**Hand-over after the customer visit: stringer for back-contact solar cells**

The customer makes solar modules and is changing to back-contact (IBC) cells. They need a stringer: a machine that solders ribbons onto the backs of half cells and delivers finished strings. We expect to sell 30 a year.

**Work, fixed by their module**
- Half cells 182 x 91 x 0.18 mm, 24 to a string, with a gap of 2 ± 0.5 mm.
- Six ribbon lines at 30 mm pitch. Lines 1, 3, 5 and lines 2, 4, 6 join alternate pairs of cells.
- Ribbon 0.6 x 0.25 mm, tin-bismuth coated, on spools 170 x 100 mm with a 22 mm bore. Joints peak near 180 °C.
- The chamfered edges may face either way, by recipe.

**Goals**
- 2,000 half cells an hour while running.
- Damaged cells are caught before soldering.
- The operator can look at both sides of a string. Good and rejected strings stay apart.
- Soldering goes on while someone empties the outlet. Guarding to ISO 13855 and ISO 13857.
- One control panel, usable from the front and from the rear corner where cells are loaded.

**Site**
- Bay 7.5 x 1.7 m for the closed machine, with 1.5 m aisles round it. Ducts at 2.8 m.
- Floor limit 3,300 kg.
- 380 V three-phase, 32 A. Air at 6 bar, G1/2.
- The flux is alcohol-based. It must stay away from the electrics, and spills must be caught.

**Price**
They will pay about €250,000. That leaves no room for tooling that 30 machines a year can't repay.

**Our shop**
We are special-machine builders. The powder oven takes frames up to 4.5 m long, and the portal mill takes 3 m.

**Design reasoning**

**What the brief fixes**

- 2,000 cells an hour is 1.8 s a cell.
- A string is 24 x 93 − 2 = 2,230 mm long.
- A ribbon joins two cells that span 184 mm. I cut it to 178 mm, which leaves 3 mm at each end.
- The hardest loads are small ones: 0.18 mm silicon must not be pressed hard, and thin ribbons must stay put until the solder sets.

**Fitting the line into the bay**

1. **Spools go over the ribbon tools.** Ahead of the line, the spools (630 mm) and dancers (275 mm) would stretch the machine from 6,795 to 7,700 mm, and the bay is 7,500. The 2.8 m ceiling allows them under the roof.

2. **Four lanes lie side by side.** From the front they are frame return, soldering, cell feed and cassettes, at y 260, 580, 940 and 1,220. The body is 1,400 mm deep.

3. **Frames and decks are split.** One welded base 6,720 mm long won't enter the oven, so a 3,920 mm process base and a 2,800 mm outlet frame bolt together. The process deck is in two halves, to suit the 3 m mill.

4. **There are two belts in line.** A single belt would need rails over 5.3 m long. Soldering and outlet rails are 2,617 and 2,730 mm, and the guard between the zones stands near their joint.

5. **The outlet deck is aluminium.** In 15 mm steel it would weigh about 434 kg, in aluminium 147 kg. The 287 kg saved lowers the estimate to 3,000 kg, against a limit of 3,300 kg. The process decks stay steel, three times as stiff at that thickness.

**Getting each cell down the right way round**

6. **A swing arm unloads the cassette, and a robot places the cell.** One robot for both would have to empty the cassette, show the cell to the camera and lay it within 1.8 s. Split, the two jobs overlap. A bought four-axis robot reaches 600 mm, and its laying point is 544 mm away. So the arm carries cells to a feed belt, where a camera checks them. The robot rejects a cell or lays it back upward. Its ±180° wrist sets the chamfers.

**Ribbons that arrive straight**

7. **Six driven spools each follow a dancer.** The motors stand back to back, so the ribbons leave wide and step 125 mm inward over a fall of about 900 mm. That is 8°, and the entry wheels lean by as much.

8. **Two pullers take turns.** A single one would spend 0.65 s of every 1.8 s travelling 2 x 323.5 mm, before clamping, cutting and waiting. Two have 3.6 s each. The jaw cylinder gives 482 N. Through levers of 36 and 88 mm, shared by three ribbons, that is about 65 N each. Soft copper yields near 12 N (0.15 mm² x 80 MPa), so the puller can stretch the ribbon straight if friction on the two gripped faces exceeds 0.09 (12 / 130). The grip on fluxed ribbon is to be tested.

9. **The blade has its own guide.** The cutting gap is 0.02 mm. Two pillars in preloaded ball bushes hold it, and the air cylinder only pushes. Blades, anvils, comb and grippers are hardened D2.

**Holding joints from laying to cooling**

10. **A hold-down frame rides on every cell.** A press at the soldering station alone would leave ribbons loose for twelve belt steps before it. Eighteen frames circulate. They are 430 stainless, so magnets can lift them.
    - Three spring needles press each ribbon on each cell. Each is 0.3 x 0.8 mm and 14 mm long, about 0.37 N/mm. Set 0.38 mm, it gives 0.14 N.
    - The handler's cylinder could push with 188 N. Its magnet bar therefore floats on a spring: 0.52 N/mm x 7 mm plus about 3 N of weight puts roughly 7 N on the frame.

11. **Nine separate hot plates: four preheat, one solders, four cool.** One long plate couldn't hold separate temperatures, and 1,672 mm of aluminium grows 4.6 mm over 120 K. A 184 mm plate grows 0.5 mm into a 2 mm gap. Six 1 kW infrared lamps bring the joint to its peak from above.

12. **A perforated PTFE-glass belt** runs over the plates, and suction through it holds cells and frames. A geared servo steps it 93 mm.

**An outlet that can be entered**

13. **Twelve holders with two cups each lift the string, one cup to a cell.** A turning beam shows the other side, except for the 60 mm strip that it covers. Good strings go to the front tray. For a reject, the rear tray rises 81.5 mm to the turned string, so it isn't dropped.

14. **Light curtains stop only the outlet axes.** The outlet belt is one of them, so soldering must wait while a string lies across both belts. A clear partition shields the soldering line from hands, but the way over its top edge, at 1,735 mm, is open. A second pane must close the 285 mm from there to the hood's cross rail, notched for the cables that cross it. The string passes an 8 mm slot with a 130 mm tunnel behind it; ISO 13857 asks for 20 mm.

**Flux and controls**

15. **Flux is kept in as far as the ribbons allow.** The spray chamber is shut but for the ribbon slits and drains back to the tank. The tank stands in a 10 L spill tray, behind a steel bulkhead.

16. **The panel hangs on a 1,560 mm arm** that swings from the front, round the loading end, to the rear corner.

**Making 30 a year without moulds**

- Frames: S235 tube, sawn, welded and powder coated. Walls are 6 mm where M8 and M10 screws hold in the tube.
- Doors and covers: DC01 sheet, laser cut, and bent where they need flanges.
- Rails, plates and brackets: mostly 6061, milled or laser cut, with flat seats and through holes.
- Suction box and lamp hood: 304 sheet, cut, bent and welded.
- Guide wheels: acetal, turned in one set-up.
- Cup holders: sintered PA12 with the air passages built in. At 360 a year they don't repay a mould.
- Bought: robot, ball-screw modules, cylinders, motors, lamps, heaters, belts, cups, blower and switchgear. The three short conveyors use 24 V drum motors, since they need no servo.

**Order of assembly**

1. Weld and coat the bases, bolt them together, and fit cabinet, blower and flux tank while the top is open. Hang the lower doors.
2. Fit the decks, then ribbon bench, clamps, cutter and pullers. Bond the blade's bushes with a 0.02 mm shim between the edges.
3. Fit handler gantries, soldering and return conveyors, loader, robot and lamp head.
4. Lower the hood over them. Hang spools and dancers from its roof beams and thread the ribbons.
5. Fit string traverse, partition, outlet conveyor, rear tray, turning beam and cup frame.
6. Fit light curtains, front tray, window doors, roofs and panel arm. Finish the wiring and test.

**Check against the brief**

| Target | Verdict |
|---|---|
| Bay 7.5 x 1.7 m, ducts 2.8 m | Met without the panel: 6,795 x 1,474 x 2,500 mm closed, with handles and stop buttons. The panel always hangs over an aisle |
| Aisles 1.5 m | Met: the panel reaches out 1.28 m at worst, at the loading end |
| 3,300 kg | Estimate 3,000 kg without flux; the changes called for here must be added to it, and the machine is to be weighed |
| 2,000 cells an hour | To be tested. A frame handler needs 0.64 s of travel and 0.67 s of lift strokes, which leaves 0.49 s for acceleration and settling |
| 24 cells, six ribbon lines, given spools | Met: 24 cups, six lanes at 30 mm, and 170 mm spools on axes 231 mm apart |
| Gap 2 ± 0.5 mm | To be tested |
| Joint near 180 °C | To be tested |
| Chamfers either way | Met: the recipe asks for 0° or 180°, and the wrist turns ±180° |
| Damaged cells caught | Camera and reject box provided; detection to be tested |
| Both sides seen, rejects apart | Partly missed: the turning beam hides 60 of the 182 mm on one side. The cups must lay the string down twice, first 65 mm in front of the beam's middle, which bares that strip with 5 mm to spare, then on the middle; the pad's hold off the middle is to be tested. Rejects apart: met, on trays 192 mm from middle to middle for strings 182 mm wide |
| Soldering goes on during emptying | Missed: the curtains also stop the outlet belt, so the soldering belt must wait while a string lies across both. Heat, air and vacuum stay on. The outlet belt must come out of the curtains' stop and get covers over its roller nips and drive coupling; emptying then has to fit into the 43 s between strings, less the unloader's own moves |
| ISO 13857 | Met at the string slot, 130 mm against 20; missed over the partition; other openings to be tested |
| ISO 13855 | Missed. A 50 ms stop needs 100 mm; the cup frame stays 105 mm behind the front beams, but the edge of a carried string comes within about 40 mm. These beams must move out 80 mm, with the gaps behind them closed; the depth stays within 1,474 + 80 = 1,554 mm. Stop time to be tested |
| Panel at front and loading corner | Met: they lie 750 and 885 mm from the pivot, and the arm reaches 1,560 mm |
| 32 A supply, 6 bar G1/2 | Current met: at most 29.7 A, if the highest loads of all branches fall on one phase (9 + 11 + 5.5 + 1.2, and 3 for the controls). The air inlet is G1/2; air use and pressure drop must be worked out |
| Flux apart, spills caught | Partly missed for the tank's spills: standing in its 10 L tray, the tank leaves about 5.6 L free, too little if the pump or a hose spills all 8 L. The tray must hold 8 L round the tank. Missed for drips from the spray chamber's slits, which nothing catches; they need a tray that drains to the tank. Partly missed for the electrics: the stack lift's motor and a stop button share the tank's bay. The tank needs its own closed box, vented to the works' extraction, with explosion-protected pump and level switch. Vapour to be tested |
| €250,000 | Not costed; parts and hours must be added up before release. Bought axes, printed holders and no moulds serve it |

**Trade-offs and open points**

- Until the front beams move out, the cup frame's stopping margin is 5 mm, or 2.5 ms; after that the end beams, 114 mm away, leave it 14 mm, or 7 ms. Slower braking would use it up, so this stays open until the stop has been measured and the beams set from it.
- Only one empty cassette can wait. After about 500 cells, 15 minutes, the operator must open an interlocked door, which stops the machine.
- The bulkhead leaves 152 mm open under the deck for cooling air, so it is no vapour seal; the tank's box must be that.
- The panel arm must swing aside before four of the front window doors open.
- Two heaters lie 20° aslant, so that they draw out past the robot's base and the lamp column. Their plates need a special drilling set-up.
- Frames, grippers and cassette suit one cell size. Another size means new tooling.

The model that follows has none of these changes yet. All of them hold up its release.

design.py (build123d, millimetres) builds the pieces and their assembly, and ends with product, the parts list, where each made piece names the folder of its shop programs. Its other words: bodies: what moves as one, the first standing still; joins: how the copies of a body hold; joints: a tree, each at 0 in the pose drawn; stops: copies that meet at the end of a range; loops: pins that close a linkage; couples: gears, screws, belts and cables; followers: pushed along until they touch; springs: their two ends; cables: drawn only; order: each copy with the way it comes from, and how far; show: about six seconds of the product at work; yearly: how many are made in a year; spec: the ratings, loads, sizes and flows of such a product; drives: what moves each axis; tools: tool points with their payload; harnesses: wires and cables with their ends, holds and runs, cut to length. Part 1 of 10:

FILE: design.py
"""Back-contact (IBC) solar cell stringer. x runs along the line, y from the front face backward, z up from the floor."""
import functools
import math
from collections import defaultdict, namedtuple
from contextlib import contextmanager

from build123d import *


# Body
PROCESS_L, OUTLET_L, WIDTH, HEIGHT = 3920, 2800, 1400, 2120
LENGTH = PROCESS_L + OUTLET_L
OUTLET_X = PROCESS_L + OUTLET_L / 2
POST, LIGHT_TUBE, TOP_RAIL, SILL, HEAD_RAIL = 80, 40, 60, 50, 100
TAPPED_WALL, TAPPED_CORNER = 6, 8  # hot-finished tube, where screws M8 and M10 hold in the wall
BASE_Z, BASE_TOP, DECK_T, FLOOR_T, ROOF_T = 85, 850, 15, 3, 2
PLINTH_Z, LINTEL_Z = BASE_Z + POST, BASE_TOP - TOP_RAIL
SILL_Z, HEAD_Z = BASE_TOP + SILL, HEIGHT - HEAD_RAIL
DECK_Z, FLOOR_Z, ROOF_Z, CEILING_Z = BASE_TOP + DECK_T, PLINTH_Z + FLOOR_T, HEIGHT + ROOF_T, HEIGHT - TOP_RAIL
SPAN = WIDTH - 2 * POST
SIDES_Y = (POST / 2, WIDTH - POST / 2)
BASE_POST_X, HOOD_POST_X = 860, 1240
PROCESS_FEET_X, PROCESS_FEET_Y = (60, 1345, 2510, 3790), (60, 1230)
FOOT_PLATE_T = 20
FOOT_TOP, FOOT_HOLE = 123, 18  # the stud reaches into the tube, for 9 down and 38 up
PROCESS_BEARERS_X = (500, 1250, PROCESS_L / 2, 2720, 3300)
OUTLET_BEARERS_X = (OUTLET_X - 900, OUTLET_X, OUTLET_X + 900)
ROOF_BEAMS_X = (300, 600, 1200, 1480, PROCESS_L / 2, 2900)
DECK_INSET = 42
DECK_EYES = (1600, 900)  # tapped for four eye bolts
DECK_CHAMFER = 2  # at both mouths of each cable way
FASCIA_Z, FASCIA_T, FILLER_W, FILLER_LIP, PANEL_SETBACK = 1695, 1.5, 110, 10, 12
TRIM_Z, TRIM_H, TRIM_T, TRIM_END = 820, 64, FASCIA_T, 10

# The outlet bay's guards. Its axes stand 50 ms after a beam is broken (curtain 8, safety controller 12, braking 30), for which
# ISO 13855 asks 100 behind a 14 mm curtain. The cup frame stays 105 behind the front beams and 114 behind those at the end.
CURTAIN_IN, GUARD_T, GUARD_TOP = 26, 6, FASCIA_Z + LIGHT_TUBE
CURTAIN_W, CURTAIN_H, CURTAIN_LUGS, CURTAIN_SOCKET = 28, 880, 700, 6  # the field reaches from the deck to 50 behind the fascia
CANOPY_Z = DECK_Z + CURTAIN_H + 5
GUARD_X, GUARD_W, GUARD_Z = 5420, 800, TRIM_Z - LIGHT_TUBE / 2
PARTITION_W, PARTITION_Z, PARTITION_PLAY = WIDTH - 88, DECK_Z + 3, 2
TUNNEL_SLOT, TUNNEL_L, TUNNEL_T = 8, 130, 1.5  # the string's only way through the partition; ISO 13857 asks 20 behind such a slot
LOADING_STOP, STOP_Z, STOP_CABLE_Z = (720, 740), 1250, 700

# Doors, by the width of the opening that each fills
DOOR_T, DOOR_DEPTH, DOOR_SIDE_GAP, DOOR_END_GAP = 1.5, 25, 3, 3.5
NARROW_DOOR, WIDE_DOOR, END_DOOR = 560, 640, 620
SINGLE_DOOR, CABINET_DOOR, OUTLET_DOOR = 740, 735, 660
UPPER_DOOR_H, LOWER_DOOR_H = HEAD_Z - SILL_Z - 2 * DOOR_END_GAP, LINTEL_Z - PLINTH_Z - 2 * DOOR_END_GAP
PIVOT_IN, PIVOT_BACK, DOOR_SWING, DOOR_LIP = 25, 12, 133, 20
PIVOT_D, PIVOT_H, PIVOT_STUD, PIVOT_FLANGE, DOOR_TILT = 13, 10, 7, 20, 3
CIRCLIP_GROOVE, CIRCLIP_T, CIRCLIP_Z = 12.4, 1, DOOR_END_GAP + DOOR_T + 0.5  # DIN 471 for a shaft of 13
WINDOW_MARGIN, WINDOW_R, PANE_LAP, PANE_T = 68, 50, 18, 5
HANDLE_IN, HANDLE_PITCH, LATCH_IN = 31, 110, 50
MULLION_W, MULLION_D = 40, 20
GRILLE, GRILLE_CUT = 285, 250

# Pendant and tower light
SWIVEL_X, SWIVEL_Y, ARM_Z, ARM_REACH, ARM_ANGLE = 600, 750, 2280, 1560, -47.5
ARM_W, ARM_H, ELBOW, ELBOW_GUSSET, ELBOW_BEAD, SEAM = 60, 85, 85, 26, 8, 1.5
SPIGOT = 80
CABLE_WAY, GROMMET_D, GROMMET_L = 36, 12.5, 8  # through roof, swivels and elbow into the console
CONSOLE_W, CONSOLE_H, CONSOLE_D, CONSOLE_T, CONSOLE_R = 520, 600, 150, 2, 22
CONSOLE_TOP, CONSOLE_ANGLE, COUPLING_H = 1615, -7, 60
CONSOLE_SEAM = -140
SCREEN_W, SCREEN_H, SCREEN_UP, BUTTON_UP = 390, 315, 62, -188
SCREEN_DEPTH = 55
STOP_X, BUTTONS_X, SMALL_BUTTON_X = -165, (-98, -50, -2, 50, 102), 178
GRAB_L, GRAB_PITCH, GRAB_OUT, GRAB_AHEAD = 345, 240, 35, 40
BEZEL_SIDE, BEZEL_END, BEZEL_T = 25, 45, 3
TOWER_X, TOWER_Y, TOWER_POLE, TOWER_SEGMENT = 3770, 100, 155, 72
TOWER_TOP = TOWER_POLE + 3 * TOWER_SEGMENT

# Work
CELL_W, CELL_L, CELL_T, CELL_GAP, CELL_CHAMFER, CELLS = 182, 91, 0.18, 2, 6, 24
CELL_PITCH = CELL_L + CELL_GAP
PAIR = 2 * CELL_PITCH
RIBBON_W, RIBBON_T, RIBBON_L, RIBBON_PITCH = 0.6, 0.25, PAIR - 8, 30
RIBBON_Z = 1104  # anvils and comb hold the cut ends at this level, 1.5 over the noses of the pullers' toes
GRIP_Z, LAY_DROP = 1103, 11.5  # the toes grip and draw at this level, and then lower the ribbons onto the cells
RIBBONS = [RIBBON_PITCH * (k - 2.5) for k in range(6)]
LANE_Y, BELT_Z = 580, 1090
STRING_T = 0.5  # cell, ribbon and solder
AIR_SPARE, SERVO_SPARE = 2, 5  # the stroke that is left when a jaw, magnet or cup meets its work

# Ribbon supply
SPOOLS = [(645 + 230 * k, 1790 + 25 * k) for k in range(3)]
SPOOL_D, SPOOL_W, SPOOL_BORE, WINDING_D = 170, 100, 22, 130
CHEEK_GAP, CHEEK_T, HANGER_H, DRIVE_BOX_Y = 180, 10, 30, 520
TIE_GROOVE_L, TIE_GROOVE_W, TIE_GROOVE_DEPTH = 82, 8, 3
MANDREL_OFF, MANDREL_COLLAR, MANDREL_KEYWAY, MANDREL_BORE = 13, 16, 20, 26
SIDE_STEP, ENTRY_CANT, ENTRY_X, ENTRY_SEAT = 125, 8, 240, (92.5, 75)  # the ribbons step from the spools' line into the lane on their long way down
RACK_GAP, RACK_RIBBONS = CHEEK_GAP + 2 * SIDE_STEP, [v + math.copysign(SIDE_STEP, v) for v in RIBBONS]
RIBBON_SPOOLS = (2, 0, 1, 1, 0, 2)  # the nearest spool feeds the wheel that faces its middle
WHEEL_D, WHEEL_ROOT, WHEEL_SHAFT = 50, 44, 10
TOP_WHEELS, PULLEY_ROOT = ((400, 2000), (ENTRY_X, 2000)), 34
DANCER_PIVOT, DANCER_L, DANCER_STOP, DANCER_SWING = (470, 1925), 150, 45, 10
DANCER_LEVER, DANCER_LOW, DANCER_SENSOR, SENSOR_BAR_T = (5.5, 13.5), DANCER_PIVOT[1] - 22, 18, 10
BENCH_X, BENCH_T, TOOL_SEAT = (180, 1185), 20, 3
FLUX_X, FLUX_L, COMB_X, CLAMPS_X, CUT_X = 690, 60, 1110, (950, 1050), 1162
JAW_T, JAW_H, JAW_W, JAW_TOOTH, BRIDGE_TOP, SHEAR_DROP = 20, 45, 168, 4, 1255, 3
COMB_T, COMB_TEETH = 16, 5
BLADE_H, BLADE_GAP, BLADE_LIP, BLADE_REACH, BLADE_BEVEL, BLADE_RELIEF = JAW_H + SHEAR_DROP + 1, 0.02, 4, 16, 3, 1
SHEAR_W, SHEAR_EAR_UP, SHEAR_EAR_H = 208, 4, 53
PILLARS, PILLAR_D, PILLAR_L, PILLAR_SEAT, BUSH_D, BUSH_L, BONDING_GAP = 188, 8, 100, 25, 14, 30, 0.1
FLUX_W, FLUX_WALL, FLUX_FLOOR, FLUX_FLANGE, FLUX_SLIT = 200, 10, 20, 10, 3
SPRAY_T, SPRAY_BORE, JET_D = 15, 8.8, 0.5

# Conveyors: tail and head roller
ROLLER_D, BELT_T, BELT_W = 60, 0.5, 220
RAIL_GAP, RAIL_T, RAIL_H, RAIL_END, RAIL_DROP = 230, 15, 65, 26, 70
CORD_W, CORD_H, CORD_GROOVE, CORD_WAY, CORD_DEPTH = 4, 2, 5, 8, 3  # a cord inside the soldering belt runs in a groove of each roller, and clear through the plates
RAIL_Z = BELT_Z - RAIL_DROP
BENCH_Z = RAIL_Z + BENCH_T
TOOL_Z, WEIR = BENCH_Z - TOOL_SEAT, RIBBON_Z - RIBBON_T - BENCH_Z
ROLLER_UP = RAIL_DROP - BELT_T - ROLLER_D / 2
RAIL_Y = (RAIL_GAP + RAIL_T) / 2
BED_END, PLATE_T, EAR_H, SOLE_H = 36, 20, 12, 27
SOLDER_RUN, OUTLET_RUN = (1225, 3790), (3862, 6540)  # the belts stay 3 apart at the end of the take-up
RETURN_RUN, FEED_RUN, CASSETTE_RUN = (1330, 3050), (850, 1600), (230, 1330)
RETURN_Y, FEED_Y, CASSETTE_Y = 260, 940, 1220
GEARBOX_OFF, COUPLING_OFF, JOURNAL, CLAMP_SCREW_OFF, KEY_WAY = 200, 138, 12, 19, (14, 7)
BEARING_SEAT, BEARING_W, BEARING_SHOULDER, KEY_W, KEY_L, KEY_DEPTH = 27.99, 8, 24, 4, 16, 2.5  # bearing 6001, key DIN 6885
BEARING_FIT, COUPLING_FIT = JOURNAL + 0.01, JOURNAL - 0.02
AXLE_FLATS, TAKE_UP = 10, (-14, 12)

# Soldering
LAY_X = 1350  # the robot lays a cell here, and one step on it gets its frame
FRAME_X = LAY_X + CELL_PITCH
SOLDER_X, LIFT_OFF_X = FRAME_X + 6 * PAIR, FRAME_X + 8 * PAIR
HOT_PLATES_X = [SOLDER_X + k * PAIR for k in range(-4, 5)]
LAY_PLATE_X = (SOLDER_RUN[0] + BED_END, HOT_PLATES_X[0] - PAIR / 2 - 1)
RUN_OUT_X = (HOT_PLATES_X[-1] + PAIR / 2 + 1, SOLDER_RUN[1] - BED_END)
HOT_W, HOT_SCREW_Y, HEATER_D, HEATER_CAP, HEATER_UP, HEATER_NOTCH, SUCTION_Y, SUCTION_GROOVE = 224, 103, 10, 8, 8.5, 16, 60, 2
SKEW, HEATER_NOTCH_W = 20, 24
HEATER_SKEWS = {x: SKEW * (x in (HOT_PLATES_X[0], SOLDER_X)) for x in HOT_PLATES_X}  # two lie aslant, to be drawn past the robot's base and the lamp's column
BOX_UP, BOX_H, BOX_T, BOX_LIP, STRIP_T = 16, 28.5, 2, 20, 5
WEB_T, WEB_ARCH = 4, (50, 12)
SUCTION_X, SUCTION_SLOT, MANIFOLD_W, MANIFOLD_H = 3440, (70, 12), 44, 30
HOSE_BORE, HOSE_D, HOSE_BEND, HOSE_LAP, HOSE_STRETCH = 32, 40, 200, 28, 0.5
PORT_UP, HOSE_Y = BOX_UP + BOX_H / 2, LANE_Y + RAIL_GAP / 2 + RAIL_T + MANIFOLD_W / 2
HOSE_TOP = RAIL_Z + PORT_UP - MANIFOLD_H / 2
BLOWER_X, BLOWER_PORTS, BLOWER_PORT_UP, BLOWER_TAIL = 2960, 90, 39, 228
TRAP_D, TRAP_H, TRAP_FINS, TRAP_SCREWS = 130, 300, 170, 196
EXHAUST_X, EXHAUST_Z, EXHAUST_BEND = 3330, 45, 80
FRAME_L, FRAME_W, FRAME_T, FRAME_SPAN, FRAME_BAR, FRAME_RELIEF, FRAME_ROOM, STOP_H = 62, 224, 10, 164, (11, 16), 3, CELL_W + 8, 25
SOLE_Y, SOLE_POCKET, SOLE_POCKET_DEPTH = (BELT_W + FRAME_ROOM) / 4, (54, 10), 0.5
GROOVE_W, CROSS_GROOVE_X, BELT_HOLES, BELT_ROWS = 6, -20, 114, {SUCTION_Y: 4, SOLE_Y: 1.5}  # holes round the belt, and each row's size
TAIL_GUIDE_X, TAIL_GUIDE_T, TAIL_GROOVE, TAIL_GUIDE_UNDER = (1205, LAY_X - CELL_L / 2 - 1.5), 6, 5, RAIL_DROP - RAIL_H + 0.5
SHIELD_L, SHIELD_W, SHIELD_T = 300, 85, 1.5
FORK_L, FORK_LEAD, FORK_MOUTH, FORK_PLAY, FORK_UNDER = 130, 75, 244, 1, RAIL_DROP - RAIL_H + 1.5
FRAME_SENSOR_Y = -93  # it faces the end of the frame's side member, 1 away
NEEDLE_T, NEEDLE_W, NEEDLE_L, NEEDLE_TOE, NEEDLE_ANGLE, NEEDLE_FREE = 0.3, 0.8, 14, 3, 15, 2.5
GANTRY_OFF, GANTRY_Z, GANTRY_TOP, MAGNET_Y, MAGNET_H, HEAD_T = 240, 1440, 1490, 98, 20, 12
HEAD_FLOAT, HEAD_GUIDE, HEAD_POCKET_D, HEAD_POCKET = 4, 6, 10.5, 8
HEAD_SPRING = {"wire": 0.7, "outer": 10, "active_coils": 5, "free_length": 17, "fitted_length": HEAD_FLOAT + HEAD_POCKET}
BRACKET_W, BRACKET_DROP = 76, 70
PULLER_OFF, PULLER_BAR_Z, FINGER_L, FINGER_BITE, PULLER_OUT = 160, 1114, 79, 5, (40, 360)
LAID = FRAME_X + (RIBBON_L - CELL_PITCH) / 2 - CUT_X  # a puller's way from the blade to where it lays its ribbons
JAW_OPEN, JAW_GIVE, JAW_LEAF, JAW_LEVER, JAW_PIN, JAW_PIN_L, LUG_T, TOE_T = 2.5, 2, 3.5, 36, 5, 16, 8, 0.8  # it opens by degrees
BRACKET_T, COLUMN_W, COLUMN_D, COLUMN_H, COLUMN_FOOT_T = 6, 160, 80, 615, 15
LAMP_COLUMN_Y, LAMP_RAISED, HOOD_L, HOOD_W, HOOD_H, HOOD_T = 900, 60, 200, 390, 155, 2
LAMPS_X, LAMP_UP = [28 * (k - 2.5) for k in range(6)], 25
HEAD_FAN, HEAD_FAN_H, HEAD_FAN_BOLTS, HEAD_FAN_Y = 120, 38, 105, -85

# Hoses and cables
AIR_HOSE, FLUX_HOSE, VACUUM_HOSE, MAIN_HOSE, HOSE_HOLE, FITTING_L, TIE_HOLE, TIE_PITCH = 4, 6, 6, 10, 14, 17, 6, 14
VALVES, VALVE_PITCH, VALVE_H, VALVE_PORTS, ISLAND_INLET = 13, 17, 60, 24, (-125, -25, 12.5)
TANK_PORTS = ((55, 0, 290), (55, 65, 230))  # pump outlet and return
TANK_AT, BUND, BULKHEAD_X, BULKHEAD_H = (400, 300), (340, 300, 100), 840, 530
AIR_UNIT_AT, AIR_STAND_T, AIR_UNIT_UP = (3380, 1140), 4, 320
LINK_H, LINK_L, PULLER_CHAIN_Y, TRAVERSE_CHAIN_X, CHAIN_TIE, CARRIER_TIE = 19, 26, 80, 180, 10, 16
FLUX_GLAND, PRESS_GLAND, GANTRY_HOSE_Y, GANTRY_CABLE_Y, HEATER_DROP = (660, 380), (960, 735), 105, 125, (1880, 720)
HOSE_R, LEAD_R, CABLE_R, FEEDER_R, SOCKET_H, MOUNT_H, TIE_SPACING = 25, 25, 50, 70, 8, 5, 350
WIRE_SIZES = {"0.75 mm2": 2.3, "1.0 mm2 PTFE": 1.8, "1.5 mm2": 3, "2.5 mm2": 3.7, "4 mm2": 4.2, "6 mm2": 4.8}
PLUG_LENGTHS = {"M17": 52, "M12": 40, "M8": 30, "M5": 24, "RJ45": 22, "pluggable": 10}
WIRE_END_LENGTHS = {"ring": 11, "ferrule": 5, "fitting": 0, "lead": 0, "open": 0}
CABLE_TRAYS_X, CABLE_TRAY_Y, CABLE_TRAY_L, MOTOR_LANE, CONTROL_LANE = (2200, 5100), 815, 2890, -25, 25
UNDER_TRAY, OVER_PANEL, OVER_DRIVES = 740, 810, 442
SIGNAL_Y, MAINS_Y, AIR_Y, SIGNAL_X, MAINS_X, AIR_X, FEEDER_X = 210, 300, 520, 2380, 2580, 3600, 3690  # lanes on the floor
HEAD_LANE_Z, DOOR_LANE = HEAD_Z + 20, 56  # lanes behind and under the head rails
RISER_X, RISER_HOLE, RISER_Z, RISER_LANE = PROCESS_L - POST / 2, 50, (270, 1950), 10
FLUX_THREAD = (9.73, 0.907)  # ISO 228 G1/8

# Cell loader
PICKUP_X, PICKER_TOP, CUP_H, PICK_Z = 650, 1110, 21, 1080  # the top cell is taken 9 under the tips of the cassette's posts
PICKER_R, PICKER_LEG, PICKER_HUB = CASSETTE_Y - FEED_Y, 55, 26
PLUNGE, NOSE_L, NOSE_NUT_H, PLUNGER_OUT, CUP_BAR_H, SWING_Z = 15, 17, 5, 20, 16, BELT_Z + 3
CUP_PITCH, CUP_THREAD, ARM_T, HAND_L, PASSAGE = 100, 7, 10, 130, 4.2
GUIDE_RAIL_H = 80  # the cassette runs between its rails
KNIFE_W, KNIFE_UP, KNIFE_BORE, NOZZLE_D, NOZZLES_X = 80, PICK_Z - DECK_Z - GUIDE_RAIL_H, 70, 1, range(-24, 25, 12)
STACK_SENSOR_X = 76  # its spot passes the cassette's post and meets the edge of the top cell
CASSETTE_L, CASSETTE_W, CASSETTE_T, STACK_H = RAIL_GAP + 6, RAIL_GAP - 2, 10, 250 * CELL_T  # too long to go in crosswise
STOPPER_D, STOPPER_H, STOPPER_GUIDE, STOPPER_STROKE, STOPPER_LEAD, ARMATURE_D, ARMATURE_L = 16, 60, 12, 10, 40, 22, 20
NOTCH_W, NOTCH_DEPTH, NOTCH_Y, CASSETTE_BELTS = 24, 20, 40, 180  # between two cassettes that touch, the notches leave the stopper 40 to rise into
STOPPER_X, STOPPER_Y, STOPPER_SCREWS = PICKUP_X - (CASSETTE_L + STOPPER_D) / 2 + NOTCH_DEPTH, CASSETTE_Y - NOTCH_Y, ((-8, 26), (42, 26))
END_STOP_X = PICKUP_X - 1.5 * CASSETTE_L - 36
CASSETTE_POSTS = [(x, y) for x in (-55, 55) for y in (-52, 52)] + [(-97.5, 0), (97.5, 0)]
STACK_STROKE, PUSHER_UP, STACK_PLATE_T = 150, 50, 20
ROBOT_X, ROBOT_Y, ROBOT_Z, ROBOT_ARMS, ROBOT_POSE, QUILL_STROKE = 1790, 900, 1070, (325, 275), (100, 130), 150
CAMERA_X, CAMERA_POST_X, CAMERA_Z = 1500, 2060, 1610

# Unloader
BEAM_X, BEAM_Y, BEAM_L, TOP_BAR_L, PROFILE, TOP_BAR_Z, CUP_BEAM_Z, HOLDERS = 5365, 340, 2430, 2100, 40, 1530, 1355, CELLS // 2
HOLDER_H, SADDLE, COLUMN_Y, TRAVERSE_OUT = 28.5, (50, 47, 26), 1020, 185
CUPS_Z = CUP_BEAM_Z - PROFILE / 2 - HOLDER_H - CUP_H
HOLDER_T, DUCT_D, DUCT_OFF, BOOM_W = 8, 5, 14.5, 60
HOLDER_PORT, HOLDER_CUPS = (0, DUCT_OFF), [(side * CELL_PITCH / 2, 0) for side in (-1, 1)]  # one cup on the middle of each cell
PLUG_T, PLUG_IN, PLUG_KEYWAY, PLUG_BORE, PAD_T = 10, 20, 16, 24, 5
STRING_X = BEAM_X
TURN_Y, TURN_Z, TURN_TUBE, TURN_L, TURN_SPAN = 352, 1205, 60, 2560, 2584
JOURNAL_END = (TURN_SPAN - TURN_L) / 2 + BEARING_W + 2
TRAYS_Y, TRAY_X, TRAY_L, TRAY_W, TRAY_T, TRAY_RAIL_Z, TRAY_SPAN = (160, TURN_Y), 5300, 2380, 188, 8, 1040, 1800
TRAY_LIFT_X, TRAY_STROKE, TRAY_ROD_D, TRAY_ROD_L, TRAY_BUSH_D = 5390, 100, 16, 340, 28
TRAY_RISE = TURN_Z - TURN_TUBE / 2 - PAD_T - STRING_T - TRAY_RAIL_Z - PROFILE - TRAY_T  # to the string that hangs under the turning beam
ARCH_X, ARCH_TOP, EJECTORS_X, EJECTOR_PITCH = 4075, 1195, 5080, 62

# Electric cabinet
PANEL_X, PANEL_Y, PANEL_W, PANEL_H, PANEL_T = 1640, 330, 1380, 590, 2.5
STAYS, STAY_T, STAY_SCREW = (2, 3), 5, 28  # the deck bearers that hold the plate's top
# Rails and trunking: from, to and level, about the middle of the mounting plate
Row = namedtuple("Row", "left right level")
CONTROL_RAIL, POWER_RAIL = Row(-550, 550, 170), Row(-90, 650, -112)
UPPER_TRUNK, LOWER_TRUNK = Row(-595, 645, 22), Row(-95, 395, -255)
TRUNK_W, TRUNK_DEPTH, TRUNK_WALL, SLOT_PITCH, SLOT_W = 40, 80, 2, 25, 18
FIELD_DEPTH, CONTROL_DEPTH, MAINS_DEPTH, TERMINAL_DEPTH = 18, 42, 63, PANEL_Y - MAINS_Y  # from the plate
DRIVES_X, DRIVES_LEVEL, DRIVE_AXES, DRIVE_PITCH, DRIVE_H, DRIVE_DEPTH, DRIVE_PLUG_DEPTH = (-450, -225), -173, 5, 42, 168, 170, 66
ROBOT_BOX, ROBOT_BOX_AT = (300, 200, 150), (1900, 1140)
SWITCH_X, SWITCH_Z, SWITCH_BODY, AIR_INLET_Z, MAINS_GLAND_Y = PROCESS_L - 34, 630, (60, 80, 70), 300, 1275
STUD_FLANGE = 4

# Bought units, at catalogue sizes
Motor = namedtuple("Motor", "square bolts screw spigot spigot_h flange shaft shaft_l key body")
SERVO_100 = Motor(40, 32.5, 4, 30, 2.5, 5, 8, 25, 3, 82)
SERVO_400 = Motor(60, 49.5, 5, 50, 3, 7.5, 14, 30, 5, 100)
SERVO_BRAKED = SERVO_400._replace(body=136)
STEPPER = Motor(86, 69.6, 6, 73, 2, 9, 14, 37, 5, 80)  # NEMA 34
GEARBOX = Motor(60, 49.5, 5, 50, 7, 6, 16, 37, 5, 98)
Module = namedtuple("Module", "width height top axis carriage screw coupling holes bolt motor lead stroke")
PULLER_AXIS = Module(60, 36, 50, 24, 70, 12, 24, (58, 44), 5, SERVO_100, 20, 400)
HANDLER_AXIS = PULLER_AXIS._replace(stroke=LANE_Y - RETURN_Y)
LIFT_AXIS = Module(110, 52, 70, 34, 130, 16, 32, (110, 90), 6, SERVO_BRAKED, 10, 200)
TRAVERSE_AXIS = LIFT_AXIS._replace(motor=SERVO_400, stroke=450)
MODULE_HEAD, MODULE_TAIL, MODULE_WALL, MODULE_EAR = 75, 15, 8, 8
Guided = namedtuple("Guided", "bore width thick length plate rod rods mounts holes screw stroke")
PRESS_CYLINDER = Guided(25, 93, 42, 38, 10, 12, 64, 34, 70, 6, 20)
LIFT_CYLINDER = Guided(20, 83, 36, 37, 10, 10, 54, 32, 60, 5, 50)
LAYING_CYLINDER = LIFT_CYLINDER._replace(length=42)
Compact = namedtuple("Compact", "bore width thick length rod clevis mounts screw stroke")
JAW_CYLINDER = Compact(32, 56, 40, 30, 12, 16, 44, 5, 5)
ROD_GAP, AIR_MPA = 3, 0.6
# A drag chain's moving end lies "ahead" of its carriage, and as drawn "out" from the middle of the stroke, both toward the bend
Chain = namedtuple("Chain", "width height stroke ahead out")
PULLER_CHAIN = Chain(38, 95, PULLER_AXIS.stroke, 30, PULLER_AXIS.stroke / 2 - PULLER_OUT[0])
HANDLER_CHAIN = Chain(24, 95, HANDLER_AXIS.stroke, 0, HANDLER_AXIS.stroke / 2)
TRAVERSE_CHAIN_TAIL = 130  # its fixed end lies so far behind the middle
TRAVERSE_CHAIN = Chain(24, 145, TRAVERSE_AXIS.stroke + 2 * TRAVERSE_CHAIN_TAIL, 200, TRAVERSE_AXIS.stroke / 2 - TRAVERSE_OUT + TRAVERSE_CHAIN_TAIL)

# Screws: pitch, clearance hole, cap head, button head, key, counterbore
Thread = namedtuple("Thread", "pitch clear cap button key counterbore")
METRIC = {3: Thread(0.5, 3.4, 5.5, 5.7, 2.5, 6.5), 4: Thread(0.7, 4.5, 7, 7.6, 3, 8), 5: Thread(0.8, 5.5, 8.5, 9.5, 4, 10),
          6: Thread(1, 6.6, 10, 10.5, 5, 11), 8: Thread(1.25, 9, 13, 14, 6, 15), 10: Thread(1.5, 11, 16, 17.5, 8, 18), 16: Thread(2, 17.5, 24, 28, 14, 26)}
SCREW_LENGTHS = (6, 8, 10, 12, 16, 20, 25, 30, 35, 40, 45, 50, 55, 60, 70, 80, 90, 100)

# Material and finish
WHITE_STEEL, WHITE_SHEET = ("mild steel S235", "white paint"), ("steel DC01", "white paint")
GREY_STEEL, NICKEL_STEEL = ("mild steel S235", "grey paint"), ("mild steel S235", "nickel")
ALUMINIUM, EXTRUSION = ("aluminium 6061-T6", "aluminium"), ("aluminium 6063-T6", "aluminium")
STAINLESS, TOOL_STEEL = ("stainless steel 304", "stainless steel"), ("tool steel D2", "ground steel")
ACETAL, AMBER = ("acetal (POM)", "black plastic"), ("acrylic", "#8f4628 clear plastic")
CLEAR_SHEET, PRINTED = ("PET", "clear"), ("PA12", "light grey plastic")
SHAFT_STEEL = ("stainless steel 303", "stainless steel")
GREEN_TRIM, CONSOLE_SHEET = ("aluminium 5052-H32", "#44d62c paint"), ("steel DC01", "#d4d5d7 paint")

X, Y, Z = Vector(1, 0, 0), Vector(0, 1, 0), Vector(0, 0, 1)
LOW, HIGH = (Align.CENTER, Align.CENTER, Align.MIN), (Align.CENTER, Align.CENTER, Align.MAX)

# ---------------------------------------------------------------- Parts list and common features
PIECES = {}
HOLES = defaultdict(list)  # a piece's screw and pin holes, in its own coordinates; each is placed once, with its screw
UNDRILLED = {}  # each piece's function without those holes
Drilling = namedtuple("Drilling", "kind d depth at along")


def at(x=0, y=0, z=0, up=Z, along=None):
    """A place whose own z points "up" and whose own x points "along"."""
    return Location(Plane((x, y, z), along or (Y if abs(up.X) > 0.9 else X), up))


def listed(draw, entry):
    """Enters make_side_plate as "Side plate" in the parts list, and gives it its HOLES as the last feature."""
    name = draw.__name__.removeprefix("make_").replace("_", " ").capitalize()
    PIECES[name], UNDRILLED[name] = entry, draw

    @functools.wraps(draw)
    def make():
        sizes = defaultdict(list)
        for hole in HOLES[name]:
            sizes[hole[:3]].append(at(*hole.at, Vector(hole.along)))
        with BuildPart() as piece:
            add(draw())
            for (kind, d, depth), mouths in sizes.items():
                with Locations(*mouths):
                    if kind == "countersink":
                        Cone(d / 2, d / 2 - depth, depth, align=LOW, mode=Mode.SUBTRACT)
                    else:
                        Cylinder(d / 2, depth, align=LOW, mode=Mode.SUBTRACT)
        return piece.part
    return make


def made(stock, **more):
    return lambda draw: listed(draw, {"folder": draw.__name__.removeprefix("make_"), "material": stock[0], "finish": stock[1], **more})


def bought(unit, material, finish, grams, **more):
    return lambda draw: listed(draw, {"bought": unit, "material": material, "finish": finish, "grams": grams, **more})


def stud(d, z0, z1, pitch=None, male=True):
    return [{"male": male, "d": d, "pitch": pitch or METRIC[d].pitch, "from": [0, 0, z0], "to": [0, 0, z1]}]


def cup_threads(spots, z=0):
    """In printed pieces; their holes are drawn as printed, at the core size."""
    return [{"male": False, "d": 5, "pitch": METRIC[5].pitch, "from": [x, y, z], "to": [x, y, z + CUP_THREAD]} for x, y in spots]


def both(size):
    return -size / 2, size / 2


def grid(dx, dy, z=0):
    return [(x, y, z) for x in both(dx) for y in both(dy)]


def block(x, y, z, mode=Mode.ADD):
    """A box; each size is a pair of limits, or a length about the origin."""
    limits = [size if isinstance(size, tuple) else both(size) for size in (x, y, z)]
    with Locations(tuple((a + b) / 2 for a, b in limits)):
        Box(*(abs(b - a) for a, b in limits), mode=mode)


def boss(d, length, *places, mode=Mode.ADD):
    """Cylinders that rise from the places, or from the origin."""
    with Locations(*places or [(0, 0, 0)]):
        Cylinder(d / 2, length, align=LOW, mode=mode)


def bore(d, depth, *places):
    boss(d, depth, *places, mode=Mode.SUBTRACT)


def keyed_bore(motor, depth, place):
    """The seat for a motor's shaft, with its keyway toward the place's y."""
    bore(motor.shaft + 0.02, depth, place)
    with Locations(place):
        block(motor.key + 0.04, (0, motor.shaft / 2 + 0.46 * motor.key), (0, depth), Mode.SUBTRACT)


def key_socket(key, z):
    """A hexagon socket in the face at this level."""
    with BuildSketch(Plane.XY.offset(z), mode=Mode.PRIVATE) as hexagon:
        RegularPolygon(key / 2, 6, major_radius=False)
    extrude(hexagon.sketch, -key, mode=Mode.SUBTRACT)


def push_in(hose, *places):
    """Push-in sockets for a hose, standing on the places."""
    boss(hose + 6, FITTING_L - 2, *places)
    boss(hose + 4, FITTING_L, *places)
    bore(hose + 0.2, FITTING_L, *places)


def push_on(place=Location()):
    """A nipple for the main hose, inside its union nut."""
    push_in(MAIN_HOSE, place)
    boss(7, FITTING_L, place)
    bore(5.5, FITTING_L, place)


def outline(corners, plane=Plane.XY):
    """A polygon; a corner with a third number is rounded by it."""
    with BuildSketch(plane, mode=Mode.PRIVATE) as sketch:
        with BuildLine():
            Polyline(*[corner[:2] for corner in corners], close=True)
        make_face()
        for corner in corners:
            if len(corner) == 3:
                fillet(sketch.vertices().sort_by_distance((*corner[:2], 0))[0], corner[2])
    return sketch.sketch


def mirrored(half):
    """The corners of a symmetric outline, from those of its right half."""
    return [*half, *[(-u, *rest) for u, *rest in reversed(half)]]


def rounded(w, h, r, plane=Plane.XY, centre=(0, 0)):
    with BuildSketch(plane, mode=Mode.PRIVATE) as sketch:
        with Locations(centre):
            RectangleRounded(w, h, r)
    return sketch.sketch


def folded(middle, t, plane, radius=None):
    """The section of a sheet that is bent along a middle line; the inside radius is one thickness unless given."""
    points, r = [Vector(*p) for p in middle], radius or t
    ways = [(b - a).normalized() for a, b in zip(points, points[1:])]
    faces = {1: [], -1: []}
    for point, before, after in zip(points, [ways[0], *ways], [*ways, ways[-1]]):
        mitre, turn = Z.cross(before + after) * (t / 2 / (1 + before.dot(after))), before.cross(after).Z
        for side, face in faces.items():
            corner = point + mitre * side
            face.append((corner.X, corner.Y, r if turn * side > 0 else r + t) if abs(turn) > 0.01 else (corner.X, corner.Y))
    return outline(faces[1] + faces[-1][::-1], plane)


def turned(profile):
    """A solid of revolution about z, from its (radius, z) corners."""
    with BuildPart() as piece:
        revolve(outline(profile, Plane.XZ), Axis.Z)
    return piece.part


def plate(corners, t, plane=Plane.YZ):
    """A cut plate, symmetric about its plane."""
    with BuildPart() as piece:
        extrude(outline(corners, plane), t / 2, both=True)
    return piece.part


def slab(length, width, t, r=2):
    with BuildPart() as piece:
        extrude(rounded(length, width, r), t)
    return piece.part


def tube(w, h, wall, length, corner=None):
    """A sawn box section along z; the corner radius is two walls unless given."""
    corner = corner or 2 * wall
    with BuildPart() as piece:
        with BuildSketch():
            RectangleRounded(w, h, corner)
            RectangleRounded(w - 2 * wall, h - 2 * wall, corner - wall, mode=Mode.SUBTRACT)
        extrude(amount=length)
    return piece.part


def heavy_tube(h, length):
    return tube(POST, h, TAPPED_WALL, length, TAPPED_CORNER)


def pan(w, h, depth, t, lip=0):
    """A sheet with four flanges and relieved corners; its face lies on y = 0 and the flanges point to +y. Those at top and bottom may return in a lip."""
    with BuildPart() as piece:
        for across, along, plane, back in ((w, h, Plane.XY, 0), (h, w, Plane.ZY, lip)):
            side = (across - t) / 2
            edge = [(across / 2 - back, depth - t / 2), (side, depth - t / 2)] if back else [(side, depth)]
            extrude(folded(mirrored([*edge, (side, t / 2)])[::-1], t, plane), along / 2 - 2 * t, both=True)
    return piece.part


# ---------------------------------------------------------------- Frames, decks and covers
@made(WHITE_STEEL)
def make_base_corner_post():
    return tube(POST, POST, 4, BASE_TOP - BASE_Z)


@made(WHITE_STEEL)
def make_base_riser_post():  # the hood's cables go up inside it
    return tube(POST, POST, 4, BASE_TOP - BASE_Z)


@made(WHITE_STEEL)
def make_supply_post():  # carries the main switch and the air inlet
    return tube(POST, POST, 4, BASE_TOP - BASE_Z)


@made(WHITE_STEEL)
def make_base_middle_post():
    return tube(POST, POST, 4, LINTEL_Z - PLINTH_Z)


@made(WHITE_STEEL)
def make_outlet_post():
    return tube(POST, POST, 4, HEIGHT - BASE_Z)


@made(WHITE_STEEL)
def make_outlet_stop_post():  # carries the unloader's stop button on its far side
    return tube(POST, POST, 4, HEIGHT - BASE_Z)


@made(WHITE_STEEL)
def make_process_bottom_rail():
    return tube(POST, POST, 4, PROCESS_L - 2 * POST)


@made(WHITE_STEEL)
def make_process_top_rail():
    return heavy_tube(TOP_RAIL, PROCESS_L - 2 * POST)


@made(WHITE_STEEL)
def make_outlet_bottom_rail():
    return tube(POST, POST, 4, OUTLET_L - 2 * POST)


@made(WHITE_STEEL)
def make_outlet_top_rail():
    return heavy_tube(TOP_RAIL, OUTLET_L - 2 * POST)


@made(WHITE_STEEL)
def make_bottom_end_rail():
    return tube(POST, POST, 4, SPAN)


@made(WHITE_STEEL)
def make_top_end_rail():
    return heavy_tube(TOP_RAIL, SPAN)


@made(WHITE_STEEL)
def make_process_bottom_tie():  # tapped for the bolts that join the two bases
    return heavy_tube(POST, SPAN)


@made(WHITE_STEEL)
def make_process_top_tie():
    return heavy_tube(TOP_RAIL, SPAN)


@made(WHITE_STEEL)
def make_outlet_bottom_tie():
    return heavy_tube(POST, SPAN)


@made(WHITE_STEEL)
def make_outlet_top_tie():
    return heavy_tube(TOP_RAIL, SPAN)


@made(WHITE_STEEL)
def make_floor_bearer():
    return tube(POST, POST, 4, SPAN)


@made(WHITE_STEEL)
def make_deck_bearer():
    return tube(POST, TOP_RAIL, 4, SPAN)


@made(WHITE_STEEL)
def make_inner_post():  # behind two doors that hinge side by side
    return tube(POST, LIGHT_TUBE, 3, LINTEL_Z - PLINTH_Z)


@made(WHITE_STEEL)
def make_door_mullion():  # stops the doors and keeps their latches
    return tube(MULLION_W, MULLION_D, 2, LINTEL_Z - PLINTH_Z)


@made(WHITE_STEEL)
def make_foot_plate():
    return slab(POST - 4, POST - 4, FOOT_PLATE_T, 8)


@made(WHITE_STEEL)
def make_process_floor():
    return slab(PROCESS_L - 120, SPAN - 4, FLOOR_T)


@made(WHITE_STEEL)
def make_outlet_floor():
    return slab(OUTLET_L - 120, SPAN - 4, FLOOR_T)


def process_deck(end):
    """Half of the process deck, notched at its outer end for the hood's posts; the joint lies on x = 0."""
    x, y, notch = PROCESS_L / 2 - DECK_INSET, WIDTH / 2 - DECK_INSET, POST + 4 - DECK_INSET
    half = [(y, 0.5), (y, x - notch), (y - notch, x - notch, 6), (y - notch, x)]
    with BuildPart() as deck:
        extrude(outline([(end * v, u, *r) for u, v, *r in mirrored(half)]), DECK_T, Z)
    return deck.part


@made(GREY_STEEL)
def make_loading_deck():
    with BuildPart() as deck:
        add(process_deck(-1))
        extrude(rounded(46, 46, 4, centre=(PICKUP_X - PROCESS_L / 2, CASSETTE_Y - WIDTH / 2)), DECK_T, mode=Mode.SUBTRACT)  # for the stack lift
    return deck.part


@made(GREY_STEEL)
def make_soldering_deck():
    return process_deck(1)


@made(("aluminium 5083", "white paint"))
def make_outlet_deck():
    with BuildPart() as deck:
        add(slab(OUTLET_L - 2 * POST - 4, WIDTH, DECK_T))
        extrude(rounded(46, 46, 4, centre=(TRAY_LIFT_X - OUTLET_X, TURN_Y - WIDTH / 2)), DECK_T, mode=Mode.SUBTRACT)  # for the tray lift
    return deck.part


@made(WHITE_STEEL)
def make_hood_corner_post():
    return tube(POST, POST, 3, HEIGHT - BASE_TOP)


@made(WHITE_STEEL)
def make_hood_riser_post():
    return tube(POST, POST, 4, HEIGHT - BASE_TOP)


@made(WHITE_STEEL)
def make_hood_middle_post():
    return tube(POST, LIGHT_TUBE, 3, HEAD_Z - SILL_Z)


@made(WHITE_STEEL)
def make_long_sill():
    return tube(LIGHT_TUBE, SILL, 3, PROCESS_L - 2 * POST)


@made(WHITE_STEEL)
def make_end_sill():
    return tube(LIGHT_TUBE, SILL, 3, SPAN)


@made(WHITE_STEEL)
def make_long_head_rail():
    return tube(POST, HEAD_RAIL, 3, PROCESS_L - 2 * POST)


@made(WHITE_STEEL)
def make_end_head_rail():
    return tube(POST, HEAD_RAIL, 3, SPAN)


@made(WHITE_STEEL)
def make_head_tie():  # tapped for the bolts that join hood and canopy
    return tube(POST, HEAD_RAIL, 3, SPAN)


@made(WHITE_STEEL)
def make_canopy_tie():
    return tube(LIGHT_TUBE, LIGHT_TUBE, 2, SPAN)


@made(WHITE_STEEL)
def make_roof_beam():
    return heavy_tube(TOP_RAIL, SPAN)


@made(WHITE_STEEL)
def make_long_canopy_rail():
    return tube(LIGHT_TUBE, LIGHT_TUBE, 2, OUTLET_L - 2 * POST)


@made(WHITE_STEEL)
def make_end_canopy_rail():
    return tube(LIGHT_TUBE, LIGHT_TUBE, 2, SPAN)


@made(WHITE_SHEET)
def make_long_fascia():
    return slab(OUTLET_L, HEIGHT - FASCIA_Z, FASCIA_T)


@made(WHITE_SHEET)
def make_end_fascia():
    return slab(WIDTH, HEIGHT - FASCIA_Z, FASCIA_T)


@made(WHITE_SHEET)
def make_post_filler():
    left, right = both(FILLER_W - DOOR_T)
    with BuildPart() as filler:
        extrude(folded([(left, FILLER_LIP), (left, DOOR_T / 2), (right, DOOR_T / 2), (right, FILLER_LIP)], DOOR_T, Plane.XY), FASCIA_Z - DECK_Z - 1, Z)
    return filler.part


def blank_panel(opening):
    """It shuts an opening of the base behind which nothing needs service."""
    return pan(opening, LINTEL_Z - PLINTH_Z, DOOR_DEPTH, DOOR_T)


@made(WHITE_SHEET)
def make_loader_back_panel():
    return blank_panel(SINGLE_DOOR)


@made(WHITE_SHEET)
def make_outlet_back_panel():
    with BuildPart() as panel:
        extrude(rounded(OUTLET_L - 2 * POST, LINTEL_Z - PLINTH_Z, 3, Plane.XZ.offset(-PANEL_SETBACK)), FASCIA_T, Y)
    return panel.part


@made(WHITE_SHEET)
def make_outlet_end_panel():
    return blank_panel(SPAN)


@made(CLEAR_SHEET)
def make_column_guard():  # behind the unloader's column, which comes too near the rear beams for them to guard it
    return slab(GUARD_W, GUARD_TOP - GUARD_Z, GUARD_T, 10)


@made(CLEAR_SHEET)
def make_zone_partition():
    side, lane, foot = PARTITION_W / 2, LANE_Y - WIDTH / 2, GEARBOX_OFF - PLATE_T / 2
    inner, outer, under = RAIL_GAP / 2 - PARTITION_PLAY, RAIL_GAP / 2 + RAIL_T + PARTITION_PLAY, 2 * ROLLER_UP - RAIL_DROP
    low, high = -PARTITION_PLAY, RAIL_H + PARTITION_PLAY
    window = mirrored([(inner, under, 1), (inner, low, 2), (outer, low, 2), (outer, high, 2), (inner, high, 1), (inner, RAIL_DROP + TUNNEL_SLOT, 2)])  # close round the outlet conveyor's tail
    over_foot = [(lane + foot - y, *rest) for y, *rest in mirrored([(PLATE_T / 2 + PARTITION_PLAY, 0, 2), (PLATE_T / 2 + PARTITION_PLAY, 20, 2)])]
    with BuildPart() as pane:
        add(plate(over_foot + mirrored([(side, 0, 4), (side, GUARD_TOP - PARTITION_Z, 4)]), GUARD_T))
        add(plate([(lane + y, RAIL_Z - PARTITION_Z + z, r) for y, z, r in window], GUARD_T), mode=Mode.SUBTRACT)
    return pane.part


@made(STAINLESS)
def make_nip_tunnel():  # over the outlet belt's tail, from the partition on; it keeps fingers from the soldering belt's roller
    side, top = (RAIL_GAP + TUNNEL_T) / 2 + RAIL_T, RAIL_DROP + TUNNEL_SLOT + TUNNEL_T / 2
    with BuildPart() as tunnel:
        extrude(folded(mirrored([(side, RAIL_H - 20), (side, top)]), TUNNEL_T, Plane.YZ), TUNNEL_L, X)
    return tunnel.part


@made(WHITE_SHEET)
def make_loading_roof():
    return slab(PROCESS_L / 2 - 4, WIDTH - 4, ROOF_T, 6)


@made(WHITE_SHEET)
def make_soldering_roof():
    with BuildPart() as roof:
        add(slab(PROCESS_L / 2 - 4, WIDTH - 4, ROOF_T, 6))
        bore(146, ROOF_T, (SOLDER_X - 0.75 * PROCESS_L, LAMP_COLUMN_Y - WIDTH / 2, 0))  # fume outlet
    return roof.part


@made(WHITE_SHEET)
def make_outlet_roof():
    return slab(OUTLET_L - 4, WIDTH - 4, ROOF_T, 6)


@made(GREEN_TRIM)
def make_process_trim():
    return slab(PROCESS_L - TRIM_END - 1, TRIM_H, TRIM_T, 1)


@made(GREEN_TRIM)
def make_outlet_trim():
    return slab(OUTLET_L - TRIM_END - 1, TRIM_H, TRIM_T, 1)


@made(GREEN_TRIM)
def make_end_trim():
    return slab(WIDTH - 2 * TRIM_END, TRIM_H, TRIM_T, 1)


@bought("levelling foot M16 x 80, base 100, rubber pad, with lock nut, 1000 kg", "steel", "chrome", 710, threads=stud(16, BASE_Z - FOOT_PLATE_T, FOOT_TOP))
def make_levelling_foot():
    with BuildPart() as foot:
        add(turned([(0, 0), (48, 0), (48, 4), (50, 4), (50, 10, 3), (16, 24, 6), (14, 30), (8, 30), (8, FOOT_TOP), (0, FOOT_TOP)]))
        with BuildSketch(Plane.XY.offset(30), Plane.XY.offset(BASE_Z - FOOT_PLATE_T - 13)):
            RegularPolygon(12, 6, major_radius=False)
        extrude(amount=13)
    return foot.part


# ---------------------------------------------------------------- Doors: hinged at -x; turned over, each serves the other hand
def window_size(opening, lap=0):
    return opening - 2 * (DOOR_SIDE_GAP + WINDOW_MARGIN - lap), UPPER_DOOR_H - 2 * (WINDOW_MARGIN - lap)


def window_door(opening):
    with BuildPart() as door:
        add(pan(opening - 2 * DOOR_SIDE_GAP, UPPER_DOOR_H, DOOR_DEPTH, DOOR_T, DOOR_LIP))  # the lip is the door switch's target and its magnet's armature
        extrude(rounded(*window_size(opening), WINDOW_R, Plane.XZ), DOOR_T, Y, mode=Mode.SUBTRACT)
    return door.part


def lower_door(opening):
    with BuildPart() as door:
        add(pan(opening - 2 * DOOR_SIDE_GAP, LOWER_DOOR_H, DOOR_DEPTH, DOOR_T))
        extrude(rounded(22.2, 92.2, 2, Plane.XZ, (opening / 2 - LATCH_IN, 0)), DOOR_T, Y, mode=Mode.SUBTRACT)
    return door.part


@made(WHITE_SHEET)
def make_narrow_window_door():
    return window_door(NARROW_DOOR)


@made(WHITE_SHEET)
def make_wide_window_door():
    return window_door(WIDE_DOOR)


@made(WHITE_SHEET)
def make_end_window_door():
    return window_door(END_DOOR)


@made(AMBER)
def make_narrow_pane():
    return slab(*window_size(NARROW_DOOR, PANE_LAP), PANE_T, WINDOW_R)


@made(AMBER)
def make_wide_pane():
    return slab(*window_size(WIDE_DOOR, PANE_LAP), PANE_T, WINDOW_R)


@made(AMBER)
def make_end_pane():
    return slab(*window_size(END_DOOR, PANE_LAP), PANE_T, WINDOW_R)

@made(WHITE_SHEET)
def make_single_door():
    return lower_door(SINGLE_DOOR)


@made(WHITE_SHEET)
def make_cabinet_door():
    return lower_door(CABINET_DOOR)


@made(WHITE_SHEET)
def make_fan_door():
    with BuildPart() as door:
        add(lower_door(CABINET_DOOR))
        extrude(rounded(GRILLE_CUT, GRILLE_CUT, 1, Plane.XZ), DOOR_T, Y, mode=Mode.SUBTRACT)
    return door.part


@made(WHITE_SHEET)
def make_outlet_door():
    return lower_door(OUTLET_DOOR)


@made(WHITE_SHEET)
def make_end_door():
    return lower_door(END_DOOR)


def stud_bearing(flange=()):
    """Its stud's shoulder seats on z = 0. The outer ring turns with the door, but is drawn in one with the stud"""
    r, top = PIVOT_D / 2, PIVOT_H - 0.5
    with BuildPart() as pivot:
        add(turned([(0, -PIVOT_STUD), (2.5, -PIVOT_STUD), (2.5, 0), (4, 0), (4, 0.5), *(flange or [(r, 0.5)]), (r, top - 1), (r - 1, top), (4, top), (4, PIVOT_H), (0, PIVOT_H)]))
        key_socket(3, PIVOT_H)
    return pivot.part


@bought(f"sealed ball bearing {PIVOT_D} x 9 on a stud M5, with locking patch", "bearing steel", "steel", 10, threads=stud(5, 0, -PIVOT_STUD))
def make_door_pivot():  # guides a door's top and bears no weight; the welded opening may be 2 low or high
    return stud_bearing()


@bought(f"sealed ball bearing {PIVOT_D} x 9 with flange {PIVOT_FLANGE}, on a stud M5, with locking patch", "bearing steel", "steel", 14, threads=stud(5, 0, -PIVOT_STUD))
def make_door_foot_pivot():  # the door stands on its flange
    return stud_bearing([(PIVOT_FLANGE / 2, 0.5), (PIVOT_FLANGE / 2, DOOR_END_GAP), (PIVOT_D / 2, DOOR_END_GAP)])


@bought(f"sealed ball bearing {PIVOT_D} x 9 with flange {PIVOT_FLANGE} and ring groove, on a stud M5, with locking patch", "bearing steel", "steel", 14, threads=stud(5, 0, -PIVOT_STUD))
def make_guard_door_foot_pivot():
    with BuildPart() as pivot:
        add(make_door_foot_pivot())
        with BuildSketch(Plane.XY.offset(CIRCLIP_Z)):
            Circle(PIVOT_D)
            Circle(CIRCLIP_GROOVE / 2, mode=Mode.SUBTRACT)
        extrude(amount=CIRCLIP_T + 0.1, mode=Mode.SUBTRACT)
    return pivot.part


@bought(f"shaft circlip DIN 471 {PIVOT_D} x {CIRCLIP_T}, groove {CIRCLIP_GROOVE} x 1.1", "spring steel", "blackened spring steel", 0.6)
def make_door_circlip():  # keeps a window door down on its foot pivot when its handle is pulled upward
    inner, back, lug, gap = CIRCLIP_GROOVE / 2, 2, 3.4, 3
    with BuildPart() as ring:
        with BuildSketch():
            with Locations((-0.2 * back, 0)):
                Circle(inner + 0.8 * back)
            Rectangle(inner + lug, gap + 2 * lug, align=(Align.MIN, Align.CENTER))
            Circle(inner + lug, mode=Mode.INTERSECT)
            Circle(inner, mode=Mode.SUBTRACT)
            Rectangle(PIVOT_D, gap, align=(Align.MIN, Align.CENTER), mode=Mode.SUBTRACT)
            with Locations((inner + 1, 0)), GridLocations(1, gap + lug, 1, 2):
                Circle(lug / 4, mode=Mode.SUBTRACT)
        extrude(amount=CIRCLIP_T)
    return ring.part


@bought("bow handle 110 x 35, bar 10, tapped M5", "stainless steel 304", "chrome", 95)
def make_door_handle():
    left, right = both(HANDLE_PITCH)
    with BuildPart() as handle:
        with BuildLine():
            FilletPolyline((0, 0, left), (0, -30, left), (0, -30, right), (0, 0, right), radius=12)
        with BuildSketch(Plane.XZ):
            with Locations((0, left)):
                Circle(5)
        sweep()
    return handle.part


LATCH = "flush cam latch 28 x 104, quarter turn, key locking, with clamp bracket"


@bought(LATCH, "zinc", "#9a9c9e paint", 150)
def make_latch_housing():
    with BuildPart() as housing:
        extrude(rounded(28, 104, 5, Plane.XZ), 3, -Y)
        extrude(rounded(18, 90, 4, Plane.XZ), 5, -Y)
        extrude(rounded(22, 92, 2, Plane.XZ), 20, Y)
        boss(16, DOOR_DEPTH + MULLION_D, at(up=Y))
        bore(8.1, 60, at(y=-5, up=Y))
    return housing.part


@bought(LATCH, "steel", "zinc steel", 40)
def make_latch_cam():
    with BuildPart() as cam:
        boss(8, DOOR_DEPTH + MULLION_D + 6, at(y=-5, up=Y))
        extrude(rounded(50, 16, 5, Plane.XZ.offset(-DOOR_DEPTH - MULLION_D), (17, 0)), 3, Y)
    return cam.part


@bought("inductive safety switch for a pair of steel doors, with a 30 N catch magnet a leaf, 24 V, two channels", "PA6-GF30", "yellow plastic", 140)
def make_door_switch():
    return slab(110, 25, 25)


@bought("cabinet filter fan, cut-out 250, 230 m3/h, 24 V 18 W", "ABS", "#c9cac6 plastic", 1700)
def make_filter_fan():
    neck = GRILLE_CUT - 0.4
    with BuildPart() as fan:
        extrude(rounded(GRILLE, GRILLE, 5, Plane.XZ), 14, -Y)
        with BuildSketch(Plane.YZ):
            with Locations((-14, 6)), GridLocations(1, 17, 1, 14):
                Polygon((0, -6), (11, 2), (11, 9), (0, 5), align=None)
        extrude(amount=GRILLE / 2 - 10, both=True, mode=Mode.SUBTRACT)
        extrude(rounded(neck, neck, 2, Plane.XZ), 30, Y)
        extrude(rounded(neck - 4, neck - 4, 2, Plane.XZ), 30, Y, mode=Mode.SUBTRACT)
        boss(170, 95, at(up=Y))
        for side in (-1, 1):
            extrude(outline([(side * (neck / 2 - 1), 1.6), (side * (neck / 2 + 0.8), 1.6), (side * (neck / 2 - 1), 12)]), 15, both=True)  # barbs
    return fan.part


@bought(f"light curtain bar, 14 mm resolution, 8 ms, field {CURTAIN_H} high with no blind ends, side lugs, type 4, 24 V", "aluminium", "dark grey paint", 1000)
def make_light_curtain():
    with BuildPart() as bar:
        block(CURTAIN_W, CURTAIN_H, (0, 31))
        with GridLocations(1, CURTAIN_LUGS, 1, 2):
            block((0, CURTAIN_W + 10), 30, (0, 3))
        block((-11, -3), CURTAIN_H, (30, 31), Mode.SUBTRACT)  # the window, beside the socket
    return bar.part
